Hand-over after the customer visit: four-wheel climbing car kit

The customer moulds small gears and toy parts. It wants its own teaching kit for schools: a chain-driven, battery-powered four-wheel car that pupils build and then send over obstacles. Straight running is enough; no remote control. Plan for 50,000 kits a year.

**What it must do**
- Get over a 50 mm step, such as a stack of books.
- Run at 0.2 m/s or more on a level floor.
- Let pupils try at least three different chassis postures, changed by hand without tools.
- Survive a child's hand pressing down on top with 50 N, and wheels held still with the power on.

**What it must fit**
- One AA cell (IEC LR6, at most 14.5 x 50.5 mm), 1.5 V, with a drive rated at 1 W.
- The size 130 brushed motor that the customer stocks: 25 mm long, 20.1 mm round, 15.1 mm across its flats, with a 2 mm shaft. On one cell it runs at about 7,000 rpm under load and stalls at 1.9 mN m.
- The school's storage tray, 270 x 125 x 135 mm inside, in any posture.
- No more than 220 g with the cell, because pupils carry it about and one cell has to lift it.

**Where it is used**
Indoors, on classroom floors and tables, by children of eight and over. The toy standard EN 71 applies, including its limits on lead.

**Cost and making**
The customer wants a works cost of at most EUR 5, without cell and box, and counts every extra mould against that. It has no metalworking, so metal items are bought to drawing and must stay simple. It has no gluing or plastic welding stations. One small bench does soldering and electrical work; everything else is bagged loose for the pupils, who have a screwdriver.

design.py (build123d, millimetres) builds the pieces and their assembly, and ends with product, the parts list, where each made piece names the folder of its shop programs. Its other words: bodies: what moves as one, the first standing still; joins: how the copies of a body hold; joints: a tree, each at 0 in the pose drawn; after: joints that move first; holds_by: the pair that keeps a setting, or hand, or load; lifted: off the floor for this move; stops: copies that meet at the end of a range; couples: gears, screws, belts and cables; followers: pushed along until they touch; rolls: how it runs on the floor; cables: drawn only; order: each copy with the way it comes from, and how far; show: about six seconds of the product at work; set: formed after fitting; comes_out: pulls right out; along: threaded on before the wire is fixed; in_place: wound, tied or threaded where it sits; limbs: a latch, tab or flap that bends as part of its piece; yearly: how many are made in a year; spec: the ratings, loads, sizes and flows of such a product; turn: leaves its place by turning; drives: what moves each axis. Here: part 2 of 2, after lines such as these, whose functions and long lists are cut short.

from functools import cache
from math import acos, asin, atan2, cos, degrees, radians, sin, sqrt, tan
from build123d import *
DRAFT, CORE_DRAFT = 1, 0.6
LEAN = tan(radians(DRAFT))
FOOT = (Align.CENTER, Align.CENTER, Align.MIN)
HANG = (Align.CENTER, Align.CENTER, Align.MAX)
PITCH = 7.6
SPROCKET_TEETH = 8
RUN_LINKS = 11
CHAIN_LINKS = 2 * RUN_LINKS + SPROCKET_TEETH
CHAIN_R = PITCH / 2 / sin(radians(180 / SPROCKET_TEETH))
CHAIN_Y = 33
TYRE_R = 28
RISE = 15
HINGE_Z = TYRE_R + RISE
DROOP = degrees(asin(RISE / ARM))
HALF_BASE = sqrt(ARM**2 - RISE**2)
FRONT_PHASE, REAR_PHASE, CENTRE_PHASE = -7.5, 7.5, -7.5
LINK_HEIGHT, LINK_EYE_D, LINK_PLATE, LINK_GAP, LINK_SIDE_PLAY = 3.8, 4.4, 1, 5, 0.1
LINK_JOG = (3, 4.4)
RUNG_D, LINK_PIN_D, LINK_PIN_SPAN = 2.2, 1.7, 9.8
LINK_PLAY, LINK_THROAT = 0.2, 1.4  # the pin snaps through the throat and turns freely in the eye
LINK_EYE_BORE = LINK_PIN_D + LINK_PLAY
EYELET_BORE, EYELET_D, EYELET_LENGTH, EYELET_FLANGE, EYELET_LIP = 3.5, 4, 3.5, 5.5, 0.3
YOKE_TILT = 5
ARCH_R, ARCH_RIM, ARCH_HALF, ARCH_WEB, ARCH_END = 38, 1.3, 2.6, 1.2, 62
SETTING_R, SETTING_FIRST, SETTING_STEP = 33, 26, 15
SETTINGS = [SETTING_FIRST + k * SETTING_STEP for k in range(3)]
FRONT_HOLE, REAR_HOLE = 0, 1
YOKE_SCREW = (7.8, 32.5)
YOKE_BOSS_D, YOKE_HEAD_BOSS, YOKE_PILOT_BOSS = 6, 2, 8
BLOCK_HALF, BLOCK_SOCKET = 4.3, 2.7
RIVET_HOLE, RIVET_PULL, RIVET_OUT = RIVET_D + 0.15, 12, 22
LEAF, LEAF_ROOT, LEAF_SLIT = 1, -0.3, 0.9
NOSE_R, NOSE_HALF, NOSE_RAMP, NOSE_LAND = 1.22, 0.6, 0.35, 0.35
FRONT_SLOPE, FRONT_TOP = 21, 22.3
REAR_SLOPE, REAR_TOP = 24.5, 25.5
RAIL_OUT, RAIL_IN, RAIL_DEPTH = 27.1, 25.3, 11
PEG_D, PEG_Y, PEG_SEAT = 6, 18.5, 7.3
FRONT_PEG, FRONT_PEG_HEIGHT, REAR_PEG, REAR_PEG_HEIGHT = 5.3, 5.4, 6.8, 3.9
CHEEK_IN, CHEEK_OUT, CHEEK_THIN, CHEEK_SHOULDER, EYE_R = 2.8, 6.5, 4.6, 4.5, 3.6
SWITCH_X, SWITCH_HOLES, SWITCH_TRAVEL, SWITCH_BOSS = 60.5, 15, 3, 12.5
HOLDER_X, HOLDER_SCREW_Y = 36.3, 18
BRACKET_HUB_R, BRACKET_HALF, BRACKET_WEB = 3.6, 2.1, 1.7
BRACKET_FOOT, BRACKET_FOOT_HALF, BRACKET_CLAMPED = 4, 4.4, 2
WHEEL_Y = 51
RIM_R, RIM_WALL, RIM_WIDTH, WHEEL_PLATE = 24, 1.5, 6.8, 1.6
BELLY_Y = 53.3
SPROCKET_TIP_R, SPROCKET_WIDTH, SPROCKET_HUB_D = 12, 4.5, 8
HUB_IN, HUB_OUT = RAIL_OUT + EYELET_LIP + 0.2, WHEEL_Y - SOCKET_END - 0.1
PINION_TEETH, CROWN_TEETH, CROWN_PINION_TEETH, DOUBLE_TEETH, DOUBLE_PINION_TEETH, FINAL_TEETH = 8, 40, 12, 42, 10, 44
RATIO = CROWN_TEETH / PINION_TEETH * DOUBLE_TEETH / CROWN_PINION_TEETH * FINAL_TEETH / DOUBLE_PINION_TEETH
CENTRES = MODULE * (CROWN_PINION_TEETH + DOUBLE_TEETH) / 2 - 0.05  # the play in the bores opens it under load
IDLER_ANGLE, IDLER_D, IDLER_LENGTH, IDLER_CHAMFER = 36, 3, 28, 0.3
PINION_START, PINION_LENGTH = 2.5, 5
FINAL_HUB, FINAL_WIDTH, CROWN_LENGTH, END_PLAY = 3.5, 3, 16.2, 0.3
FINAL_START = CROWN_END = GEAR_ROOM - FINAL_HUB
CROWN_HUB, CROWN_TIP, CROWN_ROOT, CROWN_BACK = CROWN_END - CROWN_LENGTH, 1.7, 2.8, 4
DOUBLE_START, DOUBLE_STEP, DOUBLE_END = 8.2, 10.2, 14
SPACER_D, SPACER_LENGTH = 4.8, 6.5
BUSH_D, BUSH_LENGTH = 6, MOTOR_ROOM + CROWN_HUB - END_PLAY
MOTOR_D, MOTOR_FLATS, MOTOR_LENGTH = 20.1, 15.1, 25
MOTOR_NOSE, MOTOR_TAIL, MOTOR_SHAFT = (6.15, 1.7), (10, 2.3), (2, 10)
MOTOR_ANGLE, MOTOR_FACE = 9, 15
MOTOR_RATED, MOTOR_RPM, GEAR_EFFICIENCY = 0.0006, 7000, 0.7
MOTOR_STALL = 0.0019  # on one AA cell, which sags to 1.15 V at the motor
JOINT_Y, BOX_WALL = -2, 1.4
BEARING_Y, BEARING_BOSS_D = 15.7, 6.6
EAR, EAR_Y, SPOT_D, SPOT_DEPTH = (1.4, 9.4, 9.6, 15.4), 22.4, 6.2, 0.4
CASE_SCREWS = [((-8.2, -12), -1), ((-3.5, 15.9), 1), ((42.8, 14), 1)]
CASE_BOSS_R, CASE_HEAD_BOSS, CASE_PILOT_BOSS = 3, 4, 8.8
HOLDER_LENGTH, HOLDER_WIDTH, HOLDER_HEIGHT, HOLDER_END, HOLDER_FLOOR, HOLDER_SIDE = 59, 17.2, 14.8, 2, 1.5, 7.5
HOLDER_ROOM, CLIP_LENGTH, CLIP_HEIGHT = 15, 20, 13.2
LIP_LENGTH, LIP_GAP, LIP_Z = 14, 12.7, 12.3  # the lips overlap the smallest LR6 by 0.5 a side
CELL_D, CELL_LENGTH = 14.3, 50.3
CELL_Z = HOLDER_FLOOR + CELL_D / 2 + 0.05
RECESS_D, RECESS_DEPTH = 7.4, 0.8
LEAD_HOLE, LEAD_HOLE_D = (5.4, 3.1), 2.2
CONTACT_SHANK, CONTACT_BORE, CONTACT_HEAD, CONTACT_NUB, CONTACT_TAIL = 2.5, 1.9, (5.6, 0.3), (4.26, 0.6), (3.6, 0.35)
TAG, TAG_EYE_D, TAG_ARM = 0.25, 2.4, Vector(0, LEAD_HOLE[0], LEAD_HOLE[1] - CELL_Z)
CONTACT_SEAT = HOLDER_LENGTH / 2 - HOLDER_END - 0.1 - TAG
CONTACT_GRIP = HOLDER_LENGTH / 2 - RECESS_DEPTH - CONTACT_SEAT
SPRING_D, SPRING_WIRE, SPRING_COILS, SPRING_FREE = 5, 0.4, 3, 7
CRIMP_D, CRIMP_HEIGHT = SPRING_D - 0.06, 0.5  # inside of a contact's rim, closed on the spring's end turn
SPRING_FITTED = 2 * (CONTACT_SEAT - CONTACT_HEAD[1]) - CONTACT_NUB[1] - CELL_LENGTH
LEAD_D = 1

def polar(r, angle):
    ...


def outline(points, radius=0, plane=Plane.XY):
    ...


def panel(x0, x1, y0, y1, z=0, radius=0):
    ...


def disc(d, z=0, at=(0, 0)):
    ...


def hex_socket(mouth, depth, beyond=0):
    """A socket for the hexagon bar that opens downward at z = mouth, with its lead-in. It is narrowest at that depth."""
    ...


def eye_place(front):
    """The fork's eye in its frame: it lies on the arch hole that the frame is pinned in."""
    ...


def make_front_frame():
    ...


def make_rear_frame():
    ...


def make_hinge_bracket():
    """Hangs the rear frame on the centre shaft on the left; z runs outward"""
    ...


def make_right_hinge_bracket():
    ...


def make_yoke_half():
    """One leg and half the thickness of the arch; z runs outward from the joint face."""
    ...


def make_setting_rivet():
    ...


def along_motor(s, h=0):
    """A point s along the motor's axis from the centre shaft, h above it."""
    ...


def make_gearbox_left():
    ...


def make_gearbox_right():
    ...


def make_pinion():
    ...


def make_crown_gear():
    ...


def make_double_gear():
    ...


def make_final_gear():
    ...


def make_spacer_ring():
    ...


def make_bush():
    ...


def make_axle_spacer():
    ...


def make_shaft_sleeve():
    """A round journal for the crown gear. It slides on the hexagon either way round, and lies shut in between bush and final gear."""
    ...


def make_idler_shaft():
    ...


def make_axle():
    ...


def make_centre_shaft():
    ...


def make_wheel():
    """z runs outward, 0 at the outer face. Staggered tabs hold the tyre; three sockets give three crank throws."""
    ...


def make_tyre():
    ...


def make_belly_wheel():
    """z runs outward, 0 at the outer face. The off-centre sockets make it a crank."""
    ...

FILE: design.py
def sprocket_outline():
    """Round-nosed teeth between rung seats, the first seat on +x."""
    step, root = 360 / SPROCKET_TEETH, CHAIN_R - RUNG_D / 2 - 0.05
    with BuildSketch() as sketch:
        with BuildLine():
            for k in range(SPROCKET_TEETH):
                tooth = (k + 0.5) * step
                feet = [polar(root + 0.15, tooth + side * 16.5) for side in (-1, 1)]
                necks = [polar(CHAIN_R + 0.6, tooth + side * 11.5) for side in (-1, 1)]
                for foot, neck in zip(feet, necks):
                    Line(foot, neck)
                ThreePointArc(necks[0], polar(SPROCKET_TIP_R, tooth), necks[1])
                ThreePointArc(feet[1], polar(root, tooth + step / 2), polar(root + 0.15, tooth + step - 16.5))
        make_face()
    return sketch.sketch


@cache
def make_sprocket():
    """z runs outward from the chain's middle."""
    with BuildPart() as part:
        extrude(sprocket_outline(), SPROCKET_WIDTH / 2, taper=DRAFT)
        mirror(about=Plane.XY)
        for side in (-1, 1):
            extrude(disc(14.4, side * SPROCKET_WIDTH / 2), -side * 1.2, mode=Mode.SUBTRACT)
        Cone(SPROCKET_HUB_D / 2, SPROCKET_HUB_D / 2 - 0.15, HUB_OUT - CHAIN_Y, align=FOOT)
        Cone(SPROCKET_HUB_D / 2 - 0.15, SPROCKET_HUB_D / 2, CHAIN_Y - HUB_IN, align=HANG)
        add(hex_socket(HUB_IN - CHAIN_Y, CHAIN_Y - HUB_IN, beyond=HUB_OUT - CHAIN_Y), mode=Mode.SUBTRACT)
    return part.part


@cache
def make_chain_link():
    """The rung lies on y at the narrow end; the eyes in the wide end snap over the next link's pins."""
    narrow = LINK_GAP / 2
    wide = narrow + LINK_PLATE + LINK_SIDE_PLAY
    r, eye, (a, b) = LINK_HEIGHT / 2, LINK_EYE_D / 2, LINK_JOG
    throat = [(-LINK_THROAT / 2, 0), (-LINK_THROAT / 2, -0.9), (-1.05, -eye), (1.05, -eye), (LINK_THROAT / 2, -0.9), (LINK_THROAT / 2, 0)]
    with BuildPart() as part:
        plate = [(-r, narrow), (a + 0.6, narrow), (b + 0.6, wide), (PITCH + eye, wide), (PITCH + eye, wide + LINK_PLATE), (b, wide + LINK_PLATE), (a, narrow + LINK_PLATE), (-r, narrow + LINK_PLATE)]
        extrude(outline(plate), eye, both=True)
        mirror(about=Plane.XZ)
        with BuildSketch(Plane.XZ):
            SlotCenterPoint((PITCH / 2, 0), (PITCH, 0), LINK_HEIGHT)
            with Locations((PITCH, 0)):
                Circle(eye)
                Circle(LINK_EYE_BORE / 2, mode=Mode.SUBTRACT)
                Polygon(*throat, align=None, mode=Mode.SUBTRACT)
        extrude(amount=LINK_PIN_SPAN, both=True, mode=Mode.INTERSECT)
        Cylinder(RUNG_D / 2, LINK_GAP + LINK_PLATE, rotation=(90, 0, 0))
        Cylinder(LINK_PIN_D / 2, LINK_PIN_SPAN, rotation=(90, 0, 0))
    return part.part


def link_places():
    """The links of one loop, in order from the middle of its upper run, as it lies round a sprocket at the origin and one on the front axle."""
    step, half = 360 / SPROCKET_TEETH, SPROCKET_TEETH // 2
    axle, centre = Vector(-HALF_BASE, -RISE), Vector(0, 0)
    first = FRONT_PHASE + step * round((DROOP + 90 - FRONT_PHASE) / step)

    def seat(middle, k):
        return middle + polar(CHAIN_R, first + k * step)

    def run(p, q):
        return [p + (q - p) * (k / RUN_LINKS) for k in range(RUN_LINKS)]

    rungs = [*(seat(axle, k) for k in range(half)), *run(seat(axle, half), seat(centre, half)), *(seat(centre, half + k) for k in range(half)), *run(seat(centre, 0), seat(axle, 0))]
    rungs = rungs[-RUN_LINKS // 2:] + rungs[:-RUN_LINKS // 2]
    return [Pos(p.X, 0, p.Y) * Rot(0, -degrees(atan2(q.Y - p.Y, q.X - p.X)), 0) * Rot(180, 0, 0) for p, q in zip(rungs, rungs[1:] + rungs[:1])]


# ---------------------------------------------------------------- cell holder

def holder_bores():
    """The holes in an end plate as (y, z, diameter, depth)."""
    return [(0, CELL_Z, RECESS_D, RECESS_DEPTH), (0, CELL_Z, CONTACT_SHANK + 0.1, HOLDER_END + 0.4), (*LEAD_HOLE, LEAD_HOLE_D, HOLDER_END + 0.4)]


def clip_blade(side):
    """The window under a clip's lip, which runs up to its barb."""
    profile = [(4.6, -1), (HOLDER_ROOM / 2 + 0.05, -1), (HOLDER_ROOM / 2 - 0.1, LIP_Z - 2), (LIP_GAP / 2, LIP_Z), (LIP_GAP / 2 - 0.5, LIP_Z)]
    with BuildPart() as part:
        extrude(outline([(side * y, z) for y, z in profile], plane=Plane.YZ), LIP_LENGTH, both=True)
        extrude(panel(-LIP_LENGTH / 2 - 0.5, LIP_LENGTH / 2 + 0.5, -10, 10, -1), CLIP_HEIGHT + 2, taper=DRAFT, mode=Mode.INTERSECT)
    return part.part


@cache
def make_cell_holder():
    """x runs along the cell toward its plus end, z up from the deck."""
    half, wide = HOLDER_LENGTH / 2, HOLDER_WIDTH / 2
    with BuildPart() as part:
        extrude(panel(-half, half, -wide, wide), HOLDER_HEIGHT, taper=0.6)
        fillet(part.edges().filter_by(Axis.X).group_by(Axis.Z)[-1], 4)
        fillet([e for e in part.edges() if abs(e.center().X) > half - 1 and e.center().Z > 1], 0.6)
        extrude(panel(-half + HOLDER_END, half - HOLDER_END, -HOLDER_ROOM / 2, HOLDER_ROOM / 2, HOLDER_HEIGHT), HOLDER_FLOOR - HOLDER_HEIGHT, taper=0.6, mode=Mode.SUBTRACT)
        inside = half - HOLDER_END
        extrude(outline([(-inside - 0.05, HOLDER_HEIGHT + 1), (-inside + 0.05, HOLDER_SIDE), (inside - 0.05, HOLDER_SIDE), (inside + 0.05, HOLDER_HEIGHT + 1)], plane=Plane.XZ), 10, both=True, mode=Mode.SUBTRACT)
        for side in (-1, 1):
            room = HOLDER_ROOM / 2
            clip = [(room - 0.1, HOLDER_SIDE), (wide - 0.1, HOLDER_SIDE), (wide - 0.15, LIP_Z - 1), (wide - 0.4, CLIP_HEIGHT), (room - 0.02, CLIP_HEIGHT)]
            lip = [(room + 0.2, LIP_Z - 2.6), (room + 0.2, CLIP_HEIGHT), (LIP_GAP / 2 + 0.55, CLIP_HEIGHT), (LIP_GAP / 2, LIP_Z)]
            for profile, length in ((clip, CLIP_LENGTH), (lip, LIP_LENGTH)):
                loft([outline([(side * y, z) for y, z in profile], plane=Plane((way * length / 2, 0, 0), (0, 1, 0), (1, 0, way * LEAN))) for way in (-1, 1)])
            add(clip_blade(side), mode=Mode.SUBTRACT)
            for y, z, d, depth in holder_bores():
                with Locations((side * half, y, z)):
                    Cylinder(d / 2, 2 * depth, rotation=(0, 90, 0), mode=Mode.SUBTRACT)
        with Locations((-HOLDER_SCREW_Y, 0, HOLDER_FLOOR), (HOLDER_SCREW_Y, 0, HOLDER_FLOOR)):
            CounterSinkHole(1.1, 2.05, counter_sink_angle=90, depth=HOLDER_FLOOR)
    return part.part


@cache
def make_contact():
    """A hollow rivet, rolled over in the end plate's recess. Its head clamps the tag; its nub meets the cell, or carries the spring that its rim is crimped on. z runs into the holder."""
    with BuildPart() as part:
        with Locations((0, 0, -CONTACT_GRIP)):
            Cylinder(CONTACT_TAIL[0] / 2, CONTACT_TAIL[1], align=HANG)
        fillet(part.edges().sort_by(Axis.Z)[0], 0.25)
        Cylinder(CONTACT_SHANK / 2, CONTACT_GRIP, align=HANG)
        Cylinder(CONTACT_HEAD[0] / 2, CONTACT_HEAD[1], align=FOOT)
        Cylinder(CONTACT_NUB[0] / 2, CONTACT_HEAD[1] + CONTACT_NUB[1], align=FOOT)
        fillet(part.edges().sort_by(Axis.Z)[-1], 0.2)
        with BuildSketch(Plane.XY.offset(CONTACT_HEAD[1])):
            Circle(CONTACT_HEAD[0] / 2)
            Circle(CRIMP_D / 2, mode=Mode.SUBTRACT)
        extrude(amount=CRIMP_HEIGHT)
        Hole(CONTACT_BORE / 2)
    return part.part


@cache
def make_cell_spring():
    """The room that the coil takes with the cell in"""
    with BuildPart() as part:
        Cylinder(SPRING_D / 2, SPRING_FITTED, align=FOOT)
        Cylinder(SPRING_D / 2 - SPRING_WIRE, SPRING_FITTED, align=FOOT, mode=Mode.SUBTRACT)
    return part.part


# ---------------------------------------------------------------- bought parts

@cache
def make_cell():
    with BuildPart() as part:
        Cylinder(CELL_D / 2, CELL_LENGTH - 1.2, align=FOOT)
        chamfer(part.edges().filter_by(GeomType.CIRCLE), 0.4)
        Cylinder(2.55, CELL_LENGTH, align=FOOT)
    return part.part


@cache
def make_solder_tag():
    """Its ring lies under a contact's head, and its eye, with the lead soldered in, behind the end plate's lead hole"""
    with BuildPart() as part:
        with BuildSketch():
            Circle(CONTACT_HEAD[0] / 2)
            SlotCenterPoint((TAG_ARM.length / 2, 0), (TAG_ARM.length, 0), TAG_EYE_D)
            Circle(CONTACT_SHANK / 2 + 0.05, mode=Mode.SUBTRACT)
            with Locations((TAG_ARM.length, 0)):
                Circle(LEAD_D / 2 + 0.05, mode=Mode.SUBTRACT)
        extrude(amount=TAG)
    return part.part


@cache
def make_motor_can():
    """The shaft leaves along +z from the front face; the terminals stand on the +x flat."""
    with BuildPart() as part:
        Cylinder(MOTOR_D / 2, MOTOR_LENGTH, align=HANG)
        Box(MOTOR_FLATS, MOTOR_D, MOTOR_LENGTH, align=HANG, mode=Mode.INTERSECT)
        Cylinder(MOTOR_NOSE[0] / 2, MOTOR_NOSE[1], align=FOOT)
        extrude(disc(MOTOR_TAIL[0], -MOTOR_LENGTH), -MOTOR_TAIL[1])
        with Locations((MOTOR_FLATS / 2, 0, 2.6 - MOTOR_LENGTH)):
            Box(2.8, 8.5, 5)
            with Locations((1.7, -3, 0), (1.7, 3, 0)):
                Box(3, 1.6, 0.4)
        Cylinder(MOTOR_SHAFT[0] / 2 + 0.03, 80, mode=Mode.SUBTRACT)
    return part.part


@cache
def make_motor_rotor():
    with BuildPart() as part:
        extrude(disc(MOTOR_SHAFT[0], MOTOR_SHAFT[1]), -38)
    return part.part


@cache
def make_switch_body():
    """Miniature slide switch with two ears; x along the travel, z up from the deck."""
    with BuildPart() as part:
        Box(19.5, 5.7, 0.4, align=FOOT)
        Box(11, 5.4, 5, align=HANG)
        with Locations((0, 0, -5)), GridLocations(3.6, 1, 3, 1):
            Box(0.5, 1.6, 3, align=HANG)
        with GridLocations(SWITCH_HOLES, 1, 2, 1):
            Cylinder(1.1, 2, mode=Mode.SUBTRACT)
        Box(3 + SWITCH_TRAVEL, 3.1, 2, mode=Mode.SUBTRACT)
        with Locations((0, 0, -0.5)):
            Box(6.4 + SWITCH_TRAVEL, 4.1, 2.1, align=HANG, mode=Mode.SUBTRACT)
    return part.part


@cache
def make_switch_slider():
    with BuildPart() as part:
        with Locations((0, 0, -0.55)):
            Box(6, 4, 2, align=HANG)
            Box(3, 3, 8, align=FOOT)
        chamfer(part.edges().group_by(Axis.Z)[-1], 0.3)
    return part.part


@cache
def make_eyelet():
    """The flange's underside lies at z = 0."""
    with BuildPart() as part:
        Cylinder(EYELET_D / 2, EYELET_LENGTH, align=HANG)
        chamfer(part.edges().sort_by(Axis.Z)[0], 0.15)
        Cylinder(EYELET_FLANGE / 2, EYELET_LIP, align=FOOT)
        Cylinder(EYELET_BORE / 2, 3 * EYELET_LENGTH, mode=Mode.SUBTRACT)
    return part.part


@cache
def make_joint_sleeve():
    """Silicone tube over the twisted joint of two leads"""
    with BuildPart() as part:
        Cylinder(1, 8)
        Cylinder(LEAD_D / 2 + 0.05, 8, mode=Mode.SUBTRACT)
    return part.part


@cache
def make_cable_tie():
    """Drawn tight round two leads and clipped"""
    with BuildPart() as part:
        with BuildSketch():
            SlotOverall(2 * LEAD_D + 2, LEAD_D + 2)
            with Locations((-LEAD_D - 2, 0)):
                RectangleRounded(3, 3.4, 0.5)
            SlotOverall(2 * LEAD_D + 0.3, LEAD_D + 0.2, mode=Mode.SUBTRACT)
        extrude(amount=1.25, both=True)
    return part.part


@cache
def make_tapping_screw(d, length, sunk=False):
    """A cross-recessed screw for plastics, with a pan head above z = 0 or a countersunk head below it."""
    head_r, high = 0.95 * d, 0 if sunk else 0.83 * d
    head = [(d / 2, d / 2 - head_r), (head_r, 0)] if sunk else [(d / 2, 0), (head_r, 0), (head_r, 0.48 * d), (0.63 * d, high)]
    with BuildPart() as part:
        revolve(outline([(0, -length), (0.1 * d, -length), (d / 2, 0.8 * d - length), *head, (0, high)], plane=Plane.XZ), Axis.Z)
        with Locations((0, 0, high)), PolarLocations(0, 2, angular_range=180):
            Box(d, 0.2 * d, (0.25 if sunk else 0.45) * d, align=HANG, mode=Mode.SUBTRACT)
    return part.part


# ---------------------------------------------------------------- places

HINGE = Vector(0, 0, HINGE_Z)


def facing(side, x, y, z, angle=0):
    """A place on a cross axis, y out from the middle: z runs outward on that side, and x is turned up by the angle."""
    return Plane((x, side * y, z), (cos(radians(angle)), 0, sin(radians(angle))), (0, side, 0)).location


FRONT = Pos(HINGE) * Rot(0, -FRONT_SLOPE, 0) * Rot(0, 0, 180)
REAR = Pos(HINGE) * Rot(0, REAR_SLOPE, 0)
GEARS = facing(1, 0, JOINT_Y, HINGE_Z, 180 + FRONT_SLOPE)
BOX_LEFT = facing(-1, 0, -JOINT_Y, HINGE_Z, FRONT_SLOPE)
IDLER = GEARS * Pos(*polar(CENTRES, IDLER_ANGLE))
MOTOR = GEARS * Plane((*along_motor(MOTOR_FACE), 0), (0, 0, 1), (*along_motor(-1), 0)).location
YOKE = {side: facing(side, 0, 0, HINGE_Z, YOKE_TILT + 90 + 90 * side) for side in (-1, 1)}
HOLDER = FRONT * Pos(HOLDER_X, 0, FRONT_TOP) * Rot(0, 0, -90)
SWITCH = FRONT * Pos(SWITCH_X, 0, FRONT_TOP) * Rot(0, 0, -90)
CELL_START = CONTACT_SEAT - CONTACT_HEAD[1] - CONTACT_NUB[1] - CELL_LENGTH
AXLES = [(-HALF_BASE, FRONT_PHASE), (HALF_BASE, REAR_PHASE)]


def at(place, x=0, y=0, z=0):
    return (place * Pos(x, y, z)).position


def way(place, x, y, z):
    return (at(place, x, y, z) - at(place)).normalized()


def meshing(phase, line, teeth, mate_teeth):
    """The angle of the mate's first tooth, when it lies in the direction of the line."""
    return line + 180 + (line - phase) * teeth / mate_teeth + 180 / mate_teeth


FINAL_PHASE = 180 + FRONT_SLOPE - CENTRE_PHASE
DOUBLE_PHASE = meshing(FINAL_PHASE, IDLER_ANGLE, FINAL_TEETH, DOUBLE_PINION_TEETH)
CROWN_PHASE = meshing(DOUBLE_PHASE, IDLER_ANGLE + 180, DOUBLE_TEETH, CROWN_PINION_TEETH)
PINION_PHASE = 180 / PINION_TEETH + (CROWN_PHASE - MOTOR_ANGLE) * CROWN_TEETH / PINION_TEETH
EYES = [at(place, eye_place(front)[0], 0, eye_place(front)[1]) for place, front in ((FRONT, True), (REAR, False))]
LINKS = [Pos(HINGE) * Rot(0, 0, turn) * Pos(0, CHAIN_Y, 0) * place for turn in (0, 180) for place in link_places()]
TIE = FRONT * Plane((47, -7.5, 11), (0, 0, 1), (-1, -1, 0)).location
JOINT_SLEEVE = FRONT * Plane((51.5, 7, 12.5), (1, 0, 0), (0, -1, 0)).location

if __name__ == "__main__":
    assembly = Compound(children=[
        FRONT * make_front_frame(),  # Front frame-1
        REAR * make_rear_frame(),  # Rear frame-1
        REAR * Pos(0, -PEG_Y, 0) * Rot(90, 0, 0) * make_hinge_bracket(),  # Hinge bracket-1
        REAR * Pos(0, PEG_Y, 0) * Rot(90, 0, 0) * make_right_hinge_bracket(),  # Right hinge bracket-1
        *[YOKE[side] * make_yoke_half() for side in (-1, 1)],  # Yoke half
        *[facing(1, eye.X, CHEEK_OUT, eye.Z) * make_setting_rivet() for eye in EYES],  # Setting rivet
        BOX_LEFT * make_gearbox_left(),  # Gearbox left-1
        GEARS * make_gearbox_right(),  # Gearbox right-1
        MOTOR * make_motor_can(),  # Motor can-1
        MOTOR * make_motor_rotor(),  # Motor rotor-1
        MOTOR * Pos(0, 0, PINION_START) * Rot(0, 0, PINION_PHASE) * make_pinion(),  # Pinion-1
        GEARS * Rot(0, 0, CROWN_PHASE) * make_crown_gear(),  # Crown gear-1
        IDLER * Rot(0, 0, DOUBLE_PHASE) * make_double_gear(),  # Double gear-1
        GEARS * Rot(0, 0, FINAL_PHASE) * make_final_gear(),  # Final gear-1
        IDLER * Pos(0, 0, -JOINT_Y) * make_idler_shaft(),  # Idler shaft-1
        IDLER * Pos(0, 0, DOUBLE_START - SPACER_LENGTH - 0.1) * make_spacer_ring(),  # Spacer ring-1
        GEARS * Pos(0, 0, CROWN_END - CROWN_LENGTH / 2) * Rot(0, 0, FINAL_PHASE) * make_shaft_sleeve(),  # Shaft sleeve-1
        GEARS * Pos(0, 0, CROWN_HUB - BUSH_LENGTH) * make_bush(),  # Bush-1
        facing(1, 0, 0, HINGE_Z, CENTRE_PHASE) * make_centre_shaft(),  # Centre shaft-1
        *[facing(1, x, 0, TYRE_R, phase) * make_axle() for x, phase in AXLES],  # Axle
        *[facing(side, x, RAIL_OUT, TYRE_R) * make_eyelet() for x, _ in AXLES for side in (-1, 1)],  # Eyelet
        *[facing(side, 0, BEARING_Y, HINGE_Z) * make_eyelet() for side in (-1, 1)],  # Eyelet
        *[facing(-side, 0, BRACKET_HALF - PEG_Y, HINGE_Z) * make_eyelet() for side in (-1, 1)],  # Eyelet
        facing(-1, 0, CHAIN_Y, HINGE_Z, REAR_PHASE + 45) * make_sprocket(),  # Sprocket-1
        facing(1, 0, CHAIN_Y, HINGE_Z, FRONT_PHASE) * make_sprocket(),  # Sprocket-2
        facing(1, -HALF_BASE, CHAIN_Y, TYRE_R, FRONT_PHASE) * make_sprocket(),  # Sprocket-3
        facing(-1, HALF_BASE, CHAIN_Y, TYRE_R, REAR_PHASE) * make_sprocket(),  # Sprocket-4
        *[facing(side, side * HALF_BASE, HUB_IN, TYRE_R) * make_axle_spacer() for side in (-1, 1)],  # Axle spacer
        *[facing(side, x, WHEEL_Y, TYRE_R, phase + (180 if x * side < 0 else 0)) * make_wheel() for x, phase in AXLES for side in (-1, 1)],  # Wheel
        *[facing(side, x, WHEEL_Y - RIM_WIDTH / 2, TYRE_R) * make_tyre() for x, _ in AXLES for side in (-1, 1)],  # Tyre
        *[facing(side, 0, BELLY_Y, HINGE_Z, CENTRE_PHASE) * make_belly_wheel() for side in (-1, 1)],  # Belly wheel
        *[place * make_chain_link() for place in LINKS],  # Chain link
        HOLDER * make_cell_holder(),  # Cell holder-1
        *[HOLDER * Pos(side * CONTACT_SEAT, 0, CELL_Z) * Rot(0, -side * 90, 0) * make_contact() for side in (-1, 1)],  # Contact
        *[HOLDER * Plane((side * CONTACT_SEAT, 0, CELL_Z), TAG_ARM, (side, 0, 0)).location * make_solder_tag() for side in (-1, 1)],  # Solder tag
        HOLDER * Pos(CELL_START - SPRING_FITTED, 0, CELL_Z) * Rot(0, 90, 0) * make_cell_spring(),  # Cell spring-1
        HOLDER * Pos(CELL_START, 0, CELL_Z) * Rot(0, 90, 0) * make_cell(),  # Cell-1

        SWITCH * make_switch_body(),  # Switch body-1
        SWITCH * Pos(-SWITCH_TRAVEL / 2, 0, 0) * make_switch_slider(),  # Switch slider-1
        JOINT_SLEEVE * make_joint_sleeve(),  # Joint sleeve-1
        TIE * make_cable_tie(),  # Cable tie-1
        *[SWITCH * Pos(side * SWITCH_HOLES / 2, 0, 0.4) * make_tapping_screw(2, 6) for side in (-1, 1)],  # Switch screw
        *[HOLDER * Pos(side * HOLDER_SCREW_Y, 0, HOLDER_FLOOR - 0.15) * make_tapping_screw(2, 6, True) for side in (-1, 1)],  # Holder screw
        *[(GEARS if head > 0 else BOX_LEFT) * Pos(head * x, y, CASE_HEAD_BOSS) * make_tapping_screw(3, 12) for (x, y), head in CASE_SCREWS],  # Case screw
        *[FRONT * Pos(FRONT_PEG, side * PEG_Y, EAR[2] + SPOT_DEPTH) * Rot(180, 0, 0) * make_tapping_screw(3, 15) for side in (-1, 1)],  # Mount screw
        *[YOKE[side] * Pos(-YOKE_SCREW[0], YOKE_SCREW[1], YOKE_HEAD_BOSS) * make_tapping_screw(3, 8) for side in (-1, 1)],  # Short screw
        *[REAR * Pos(REAR_PEG, side * PEG_Y, REAR_TOP - PEG_SEAT - BRACKET_CLAMPED) * Rot(180, 0, 0) * make_tapping_screw(3, 8) for side in (-1, 1)],  # Short screw
    ])

ORANGE, BLACK = "#f2581c plastic", "#26272a plastic"


def moulded(folder, finish, material="ABS"):
    return {"folder": folder, "material": material, "finish": finish}


def copies(piece, *numbers):
    return [f"{piece}-{k}" for k in numbers]


def put(what, side, travel):
    return {"put": what, "from": side, "travel": travel}


def lead(finish, *stations):
    """A lead on the front frame through stations (place, point, direction)."""
    return {"d": LEAD_D, "finish": finish, "through": [["front frame", at(place, *point), way(place, *direction)] for place, point, direction in stations]}


def from_holder(side):
    """From a solder tag out through the end plate's lead hole, over the rail and down through the deck's side window; side 1 is the left."""
    x, z, end = HOLDER_X + LEAD_HOLE[0], FRONT_TOP + LEAD_HOLE[1], HOLDER_LENGTH / 2
    return [(FRONT, (x, side * CONTACT_SEAT, z), (0, side, 0)), (FRONT, (x, side * end, z), (0, side, 0)), (FRONT, (x + 4, side * (end + 3.8), z + 0.3), (1, 0, 0)),
            (FRONT, (50.5, side * 27, z), (0.3, -side, -0.2)), (FRONT, (53.5, side * 19.5, 18.5), (0, -side * 0.7, -1))]


def to_motor(side):
    """Through the cable tie to one of the motor's terminals; side 1 is the upper one."""
    return [(TIE, (side * 0.53, 0, -1.5), (0, 0, 1)), (TIE, (side * 0.53, 0, 1.5), (0, 0, 1)),
            (MOTOR, (14.6, side * 3, -26.4), (0, 0, 1)), (MOTOR, (10.75, side * 3, 2.6 - MOTOR_LENGTH), (-1, 0, 0))]


def setting_range(hole):
    """From the flattest setting to the steepest, for a frame that is pinned in that hole."""
    return [SETTINGS[0] - SETTINGS[hole], SETTINGS[-1] - SETTINGS[hole]]


def detent(front):
    """The leaf of a fork's eye, which turns about its root as the rivet's shank lifts the nose: by 0.28, and by the rivet's play in its hole."""
    eye_x, eye_z = eye_place(front)
    name, place, side = ("front", FRONT, -1) if front else ("rear", REAR, 1)
    y0, y1 = sorted((side * (CHEEK_IN - 0.2), side * (CHEEK_OUT + 0.2)))
    return {"name": f"{name} detent", "of": f"{name.title()} frame-1", "box": [[eye_x - 5, y0, eye_z + 0.3], [eye_x + NOSE_HALF + 0.3, y1, eye_z + EYE_R + 0.2]],
            "at": at(place, eye_x - EYE_R + LEAF / 3, side * CHEEK_IN, eye_z + 0.3), "axis": way(place, 0, -1, 0), "range": [0, 5.8]}


def chain(name, links):
    """Each link's pins are snapped into the eyes of the link before; the strip is laid round its sprockets, and the last link is hooked on and swung shut."""
    first = int(links[0].rpartition("-")[2]) - 1
    snaps = [put([link], way(place, 0, 0, -1), 6) for link, place in zip(links[1:-1], LINKS[first:])]
    last = LINKS[first + CHAIN_LINKS - 1]
    closing = {"put": links[-1:], "turn": {"at": at(last, PITCH), "axis": way(last, 0, -1, 0), "angle": 90}, "path": [way(last, -1, 0, 0) * 2.9, way(last, 0, -1, 0) * 12]}
    return [{"group": name, "steps": [{"put": links[:1]}, *snaps]}, {"put": [f"@{name}"], "in_place": "wound"}, closing]


FRONT_CHAIN, REAR_CHAIN = (copies("Chain link", *range(first, first + CHAIN_LINKS)) for first in (1, CHAIN_LINKS + 1))
SHAFT_STEEL = "cold-heading steel C10C"  # unleaded, as a toy must be
SWITCH_NAME = "miniature slide switch SPDT, silver contacts, 2 A 24 V DC, ears 15 mm apart"
CROSS = RIGHT = Vector(0, 1, 0)
LEFT, FRONT_UP = -RIGHT, way(FRONT, 0, 0, 1)
TORQUE_GAIN = RATIO * GEAR_EFFICIENCY

product = {
    "name": "Chain-driven climbing car kit",
    "yearly": 50000,
    "pieces": {
        "Front frame": moulded("front_frame", ORANGE),
        "Rear frame": moulded("rear_frame", ORANGE),
        "Hinge bracket": moulded("hinge_bracket", BLACK, "acetal (POM)"),
        "Right hinge bracket": moulded("right_hinge_bracket", BLACK, "acetal (POM)"),
        "Chain link": moulded("chain_link", "#161618 plastic", "acetal (POM)"),
        "Yoke half": moulded("yoke_half", ORANGE),
        "Wheel": moulded("wheel", ORANGE),
        "Sprocket": moulded("sprocket", ORANGE),
        "Axle spacer": moulded("axle_spacer", ORANGE),
        "Gearbox left": moulded("gearbox_left", BLACK),
        "Gearbox right": moulded("gearbox_right", BLACK),
        "Belly wheel": moulded("belly_wheel", BLACK),
        "Cell holder": moulded("cell_holder", BLACK),
        "Pinion": moulded("pinion", "white plastic", "acetal (POM)"),
        "Crown gear": moulded("crown_gear", "white plastic", "acetal (POM)"),
        "Double gear": moulded("double_gear", "white plastic", "acetal (POM)"),
        "Final gear": moulded("final_gear", "white plastic", "acetal (POM)"),
        "Spacer ring": moulded("spacer_ring", "white plastic", "acetal (POM)"),
        "Bush": moulded("bush", "white plastic", "acetal (POM)"),
        "Tyre": moulded("tyre", "black rubber", "rubber NR"),
        "Axle": {"folder": "axle", "material": SHAFT_STEEL, "finish": "nickel"},
        "Centre shaft": {"folder": "centre_shaft", "material": SHAFT_STEEL, "finish": "nickel"},
        "Idler shaft": {"folder": "idler_shaft", "material": SHAFT_STEEL, "finish": "nickel"},
        "Setting rivet": {"folder": "setting_rivet", "material": SHAFT_STEEL, "finish": "nickel"},
        "Shaft sleeve": {"folder": "shaft_sleeve", "material": "brass C260", "finish": "brass"},
        "Contact": {"folder": "contact", "material": "brass C260", "finish": "brass", "set": True},
        "Cell spring": {"folder": "cell_spring", "material": "spring steel", "finish": "nickel"},
        "Solder tag": {"bought": "solder tag M2.5, tinned brass 0.25", "material": "brass", "finish": "tin", "grams": 0.06},
        "Joint sleeve": {"bought": "silicone tube 2 x 1, 8 long", "material": "silicone", "finish": "white rubber", "grams": 0.02},
        "Cable tie": {"bought": "nylon cable tie 2.5 x 60", "material": "PA6", "finish": "black plastic", "grams": 0.05},
        "Eyelet": {"bought": f"brass eyelet, barrel {EYELET_D} outside, bore {EYELET_BORE}, length {EYELET_LENGTH}, flange {EYELET_FLANGE}", "material": "brass", "finish": "brass", "grams": 0.13},
        "Motor can": {"bought": "brushed DC motor FA-130RA-2270 1.5 V 0.66 A", "material": "steel", "finish": "zinc steel", "grams": 16.1},
        "Motor rotor": {"bought": "brushed DC motor FA-130RA-2270 1.5 V 0.66 A", "material": "steel", "finish": "steel", "grams": 0.9},
        "Switch body": {"bought": SWITCH_NAME, "material": "steel", "finish": "blackened steel", "grams": 0.9},
        "Switch slider": {"bought": SWITCH_NAME, "material": "PA6", "finish": "black plastic", "grams": 0.2},
        "Cell": {"bought": "CELL AA", "finish": "#1b8fd8 paint", "grams": 23},
        "Case screw": {"bought": "TAPPING 3x12"},
        "Mount screw": {"bought": "TAPPING 3x15"},
        "Short screw": {"bought": "TAPPING 3x8"},
        "Switch screw": {"bought": "TAPPING 2x6"},
        "Holder screw": {"bought": "countersunk tapping screw 2 x 6", "material": "steel", "finish": "zinc steel", "grams": 0.15,
                         "threads": [{"male": True, "d": 2, "pitch": -0.9, "from": [0, 0, -0.9], "to": [0, 0, -6]}]},
    },
    "bodies": {
        "yoke": ["Yoke half-1", "Yoke half-2", "Short screw-1", "Short screw-2"],
        "front frame": ["Front frame-1", "Gearbox left-1", "Gearbox right-1", "Motor can-1", "Idler shaft-1", "Spacer ring-1", *FRONT_CHAIN, *copies("Eyelet", 1, 2, 5, 6),
                        "Cell holder-1", "Contact-1", "Contact-2", "Solder tag-1", "Solder tag-2", "Cell spring-1", "Cell-1", "Switch body-1", "Joint sleeve-1", "Cable tie-1",
                        *copies("Case screw", 1, 2, 3), *copies("Mount screw", 1, 2), *copies("Switch screw", 1, 2), *copies("Holder screw", 1, 2)],
        "rear frame": ["Rear frame-1", "Hinge bracket-1", "Right hinge bracket-1", "Short screw-3", "Short screw-4", *copies("Eyelet", 3, 4, 7, 8), *REAR_CHAIN],
        "front rivet": ["Setting rivet-1"],
        "rear rivet": ["Setting rivet-2"],
        "centre shaft": ["Centre shaft-1", "Final gear-1", "Shaft sleeve-1", "Bush-1", "Sprocket-1", "Sprocket-2", "Belly wheel-1", "Belly wheel-2"],
        "double gear": ["Double gear-1"],
        "crown gear": ["Crown gear-1"],
        "rotor": ["Motor rotor-1", "Pinion-1"],
        "front axle": ["Axle-1", "Sprocket-3", "Axle spacer-1", *copies("Wheel", 1, 2), *copies("Tyre", 1, 2)],
        "rear axle": ["Axle-2", "Sprocket-4", "Axle spacer-2", *copies("Wheel", 3, 4), *copies("Tyre", 3, 4)],
        "slider": ["Switch slider-1"],
    },
    "joins": [
        # Each eyelet is also shut in, by its flange one way and by the hub beside it the other.
        *([f"Eyelet-{k}", seat, "press"] for k, seat in enumerate(["Front frame-1"] * 2 + ["Rear frame-1"] * 2 + ["Gearbox left-1", "Gearbox right-1", "Hinge bracket-1", "Right hinge bracket-1"], 1)),
        # The wheels close each shaft's stack; sprockets, sleeve and final gear only slide on the hexagon.
        *([f"Belly wheel-{k}", "Centre shaft-1", join] for k in (1, 2) for join in ("snap", "press")),
        *([f"Wheel-{k}", f"Axle-{(k + 1) // 2}", join] for k in (1, 2, 3, 4) for join in ("snap", "press")),
        *([link, before, "snap"] for links in (FRONT_CHAIN, REAR_CHAIN) for link, before in zip(links[1:] + links[:1], links)),
        *([f"Tyre-{k}", f"Wheel-{k}", "press"] for k in (1, 2, 3, 4)),
        ["Pinion-1", "Motor rotor-1", "press"],
        ["Contact-1", "Cell holder-1", "stake"],
        ["Contact-2", "Cell holder-1", "stake"],
        ["Cell spring-1", "Contact-1", "crimp"],  # its closed end turn is pinched between the contact's nub and rim
        ["Cell-1", "Cell holder-1", "snap"],
    ],
    # The centre shaft is also the pin of both angle hinges; a frame stays only where its rivet meets one of the arch's three holes.
    # The wheels are drawn on their centre sockets, which take a step of 25 mm. For the 50 mm step the builder pushes all four on by their
    # 10 mm sockets, left opposed to right and rear opposed to front, so that the corners lift in turn; a tyre friction of 0.65 is then enough.
    "joints": [
        {"name": "front angle", "type": "hinge", "on": "yoke", "moves": "front frame", "at": HINGE, "axis": LEFT, "range": setting_range(FRONT_HOLE),
         "after": {"front rivet": RIVET_PULL}, "holds_by": ["Setting rivet-1", "Yoke half-2"], "lifted": True},
        {"name": "centre shaft", "type": "hinge", "on": "front frame", "moves": "centre shaft", "at": HINGE, "axis": CROSS},
        {"name": "double gear", "type": "hinge", "on": "front frame", "moves": "double gear", "at": at(IDLER, z=DOUBLE_STEP), "axis": CROSS},
        {"name": "crown gear", "type": "hinge", "on": "front frame", "moves": "crown gear", "at": at(GEARS, z=CROWN_BACK), "axis": CROSS},
        {"name": "rotor", "type": "hinge", "on": "front frame", "moves": "rotor", "at": at(MOTOR), "axis": way(MOTOR, 0, 0, 1)},
        {"name": "front axle", "type": "hinge", "on": "front frame", "moves": "front axle", "at": [-HALF_BASE, 0, TYRE_R], "axis": CROSS},
        {"name": "front rivet", "type": "slide", "on": "front frame", "moves": "front rivet", "at": EYES[0], "axis": CROSS, "range": [0, RIVET_OUT], "comes_out": True, "holds_by": ["Setting rivet-1", "front detent"]},
        {"name": "rear angle", "type": "hinge", "on": "yoke", "moves": "rear frame", "at": HINGE, "axis": CROSS, "range": setting_range(REAR_HOLE),
         "after": {"rear rivet": RIVET_PULL}, "holds_by": ["Setting rivet-2", "Yoke half-2"], "lifted": True},
        {"name": "rear rivet", "type": "slide", "on": "rear frame", "moves": "rear rivet", "at": EYES[1], "axis": CROSS, "range": [0, RIVET_OUT], "comes_out": True, "holds_by": ["Setting rivet-2", "rear detent"]},
        {"name": "rear axle", "type": "hinge", "on": "rear frame", "moves": "rear axle", "at": [HALF_BASE, 0, TYRE_R], "axis": CROSS},
        {"name": "switch", "type": "slide", "on": "front frame", "moves": "slider", "at": at(SWITCH), "axis": CROSS, "range": [0, SWITCH_TRAVEL], "holds_by": ["Switch slider-1", "Switch body-1"]},
    ],
    "limbs": [detent(True), detent(False)],
    "followers": [{"joint": f"{name} detent", "between": [f"{name} detent", f"Setting rivet-{k}"], "toward": -1} for k, name in ((1, "front"), (2, "rear"))],
    "stops": [
        {"joint": "front angle", "at": setting_range(FRONT_HOLE)[0], "between": ["Front frame-1", "Yoke half-1"]},
        {"joint": "rear angle", "at": setting_range(REAR_HOLE)[0], "between": ["Rear frame-1", "Yoke half-1"]},
        *({"joint": "switch", "at": end, "between": ["Switch slider-1", "Switch body-1"]} for end in (0, SWITCH_TRAVEL)),
    ],
    "couples": [
        {"follows": "double gear", "drive": "centre shaft", "ratio": -FINAL_TEETH / DOUBLE_PINION_TEETH, "between": ["Double gear-1", "Final gear-1"]},
        {"follows": "crown gear", "drive": "double gear", "ratio": -DOUBLE_TEETH / CROWN_PINION_TEETH, "between": ["Crown gear-1", "Double gear-1"]},
        {"follows": "rotor", "drive": "crown gear", "ratio": CROWN_TEETH / PINION_TEETH, "between": ["Pinion-1", "Crown gear-1"]},
        *({"follows": "front axle", "drive": "centre shaft", "ratio": 1, "between": ["Sprocket-3", "Sprocket-2"], "belt": link} for link in FRONT_CHAIN),
        *({"follows": "rear axle", "drive": "centre shaft", "ratio": 1, "between": ["Sprocket-4", "Sprocket-1"], "belt": link} for link in REAR_CHAIN),
    ],
    "drives": [{"joint": "centre shaft", "by": ["Motor can-1", "Motor rotor-1"], "rated": round(MOTOR_RATED * TORQUE_GAIN, 3), "peak": round(MOTOR_STALL * TORQUE_GAIN, 3), "speed": round(6 * MOTOR_RPM / RATIO)}],
    # One rail: the alkaline AA cell gives 1.5 V, about 0.3 A on the level, 1 A on a step and 1.7 A at stall, through leads of 0.14 mm2.
    # The slide switch is the motor's only driver and the only stop: it opens the plus lead. There is no board, fuse, brake or sensor.
    # The switch makes, carries and breaks 2 A, so it bears the stall current. Each supply lead is soldered to its tag before the tag is riveted in.
    # The minus lead is two leads, twisted together inside the joint sleeve
    "cables": [
        lead("#d01818 plastic", *from_holder(-1), (FRONT, (53.5, -9, 15.2), (0.2, 1, 0)), (SWITCH, (3.6, -0.8, -7), (0, 1, 0))),  # cell plus to switch
        lead("#d01818 plastic", (SWITCH, (0, -0.8, -7), (0, -1, 0)), (FRONT, (53, -2, 13.4), (-1, -0.7, -0.4)), *to_motor(1)),  # switch to motor plus
        lead("black plastic", *from_holder(1), (JOINT_SLEEVE, (0, 0, -4.2), (0, 0, 1)), (JOINT_SLEEVE, (0, 0, 4.2), (0, 0, 1)), *to_motor(-1)),  # cell minus to motor minus
    ],
    "rolls": {"along": [-1, 0, 0], "wheels": [["front axle", "Tyre-1"], ["rear axle", "Tyre-3"]], "driven_by": "front axle"},
    "order": [
        {"put": ["Gearbox left-1"]},
        put(["Eyelet-5"], LEFT, 8),
        put(["Idler shaft-1"], RIGHT, 20),
        put(["Spacer ring-1"], RIGHT, 18),
        {"group": "motor", "steps": [{"put": ["Motor can-1", "Motor rotor-1"]}, put(["Pinion-1"], way(MOTOR, 0, 0, 1), 12)]},
        put(["@motor"], RIGHT, 30),
        {"group": "shaft", "steps": [{"put": ["Centre shaft-1"]}, put(["Shaft sleeve-1"], RIGHT, 62), put(["Bush-1"], LEFT, 56)]},
        put(["@shaft"], RIGHT, 70),
        put(["Crown gear-1"], RIGHT, 62),
        put(["Double gear-1"], RIGHT, 12),
        put(["Final gear-1"], RIGHT, 48),
        {"group": "lid", "steps": [{"put": ["Gearbox right-1"]}, put(["Eyelet-6"], RIGHT, 8)]},
        put(["@lid"], RIGHT, 60),
        put(["Case screw-1"], LEFT, 30),
        put(copies("Case screw", 2, 3), RIGHT, 30),
        {"group": "holder", "steps": [
            {"put": ["Cell holder-1"]}, put(["Solder tag-1"], RIGHT, 8), put(["Solder tag-2"], LEFT, 8),
            put(["Contact-1"], RIGHT, 8), put(["Contact-2"], LEFT, 8), put(["Cell spring-1"], RIGHT, 6)]},
        {"group": "front frame", "steps": [
            {"put": ["Front frame-1"]}, put(["Eyelet-1"], LEFT, 8), put(["Eyelet-2"], RIGHT, 8),
            put(["Switch body-1", "Switch slider-1"], FRONT_UP, 14), put(copies("Switch screw", 1, 2), FRONT_UP, 12),
            put(["@holder"], FRONT_UP, 10), put(copies("Holder screw", 1, 2), FRONT_UP, 20)]},
        put(["@front frame"], FRONT_UP, 30),
        put(copies("Mount screw", 1, 2), -FRONT_UP, 30),
        {"put": ["Joint sleeve-1"], "in_place": "threaded"},
        {"put": ["Cable tie-1"], "in_place": "tied"},
        {"group": "left bracket", "steps": [{"put": ["Hinge bracket-1"]}, put(["Eyelet-7"], RIGHT, 8)]},
        {"group": "right bracket", "steps": [{"put": ["Right hinge bracket-1"]}, put(["Eyelet-8"], LEFT, 8)]},
        put(["@left bracket"], LEFT, 40),
        put(["@right bracket"], RIGHT, 40),
        # The yoke's halves go on the brackets' journals leaning back, and swing forward into the fork.
        *({**put([f"Yoke half-{k}"], side, 56), "turn": {"at": HINGE, "axis": CROSS, "angle": 55}} for k, side in ((1, LEFT), (2, RIGHT))),
        put(["Short screw-1"], LEFT, 30),
        put(["Short screw-2"], RIGHT, 30),
        put(["Setting rivet-1"], RIGHT, 25),
        {"group": "rear frame", "steps": [{"put": ["Rear frame-1"]}, put(["Eyelet-3"], LEFT, 8), put(["Eyelet-4"], RIGHT, 8)]},
        put(["@rear frame"], way(REAR, 1, 0, 0), 40),
        put(copies("Short screw", 3, 4), way(REAR, 0, 0, -1), 30),
        put(["Setting rivet-2"], RIGHT, 25),
        put(["Axle-1", "Axle-2"], LEFT, 85),
        put(["Sprocket-1", "Sprocket-4", "Axle spacer-1"], LEFT, 30),
        put(["Sprocket-2", "Sprocket-3", "Axle spacer-2"], RIGHT, 30),
        *chain("front chain", FRONT_CHAIN),
        *chain("rear chain", REAR_CHAIN),
        *({"group": f"wheel {k}", "steps": [{"put": [f"Wheel-{k}"]}, put([f"Tyre-{k}"], side, 12)]} for k, side in enumerate((LEFT, RIGHT) * 2, 1)),
        put(["@wheel 1"], LEFT, 15), put(["@wheel 2"], RIGHT, 15), put(["@wheel 3"], LEFT, 15), put(["@wheel 4"], RIGHT, 15),
        put(["Belly wheel-1"], LEFT, 15),
        put(["Belly wheel-2"], RIGHT, 15),
        put(["Cell-1"], FRONT_UP, 20),
    ],
    "show": [
        {"move": {"switch": SWITCH_TRAVEL}, "seconds": 0.3},
        {"move": {"centre shaft": -360}, "seconds": 1.7, "steady": True},
        {"move": {"switch": 0, "front rivet": RIVET_PULL, "rear rivet": RIVET_PULL}, "seconds": 0.5},
        {"move": {"front angle": SETTING_STEP, "rear angle": SETTING_STEP}, "seconds": 1.2},
        {"move": {"switch": SWITCH_TRAVEL, "front rivet": 0, "rear rivet": 0}, "seconds": 0.5},
        {"move": {"centre shaft": -720}, "seconds": 1.7, "steady": True},
    ],
    # It has no payload; the loads are a child's hand on the arch and the stalled drive.
    "spec": {"grams": 176, "size": [None, 109, None], "volts": 1.5, "watts": 1,
             "loads": [{"on": "Yoke half-1", "newtons": 50, "way": [0, 0, -1], "at": at(YOKE[-1], 0, ARCH_R, BLOCK_SOCKET + 0.5)},
                       {"joint": "centre shaft", "newton_metres": round(MOTOR_STALL * TORQUE_GAIN, 3)}]},
}
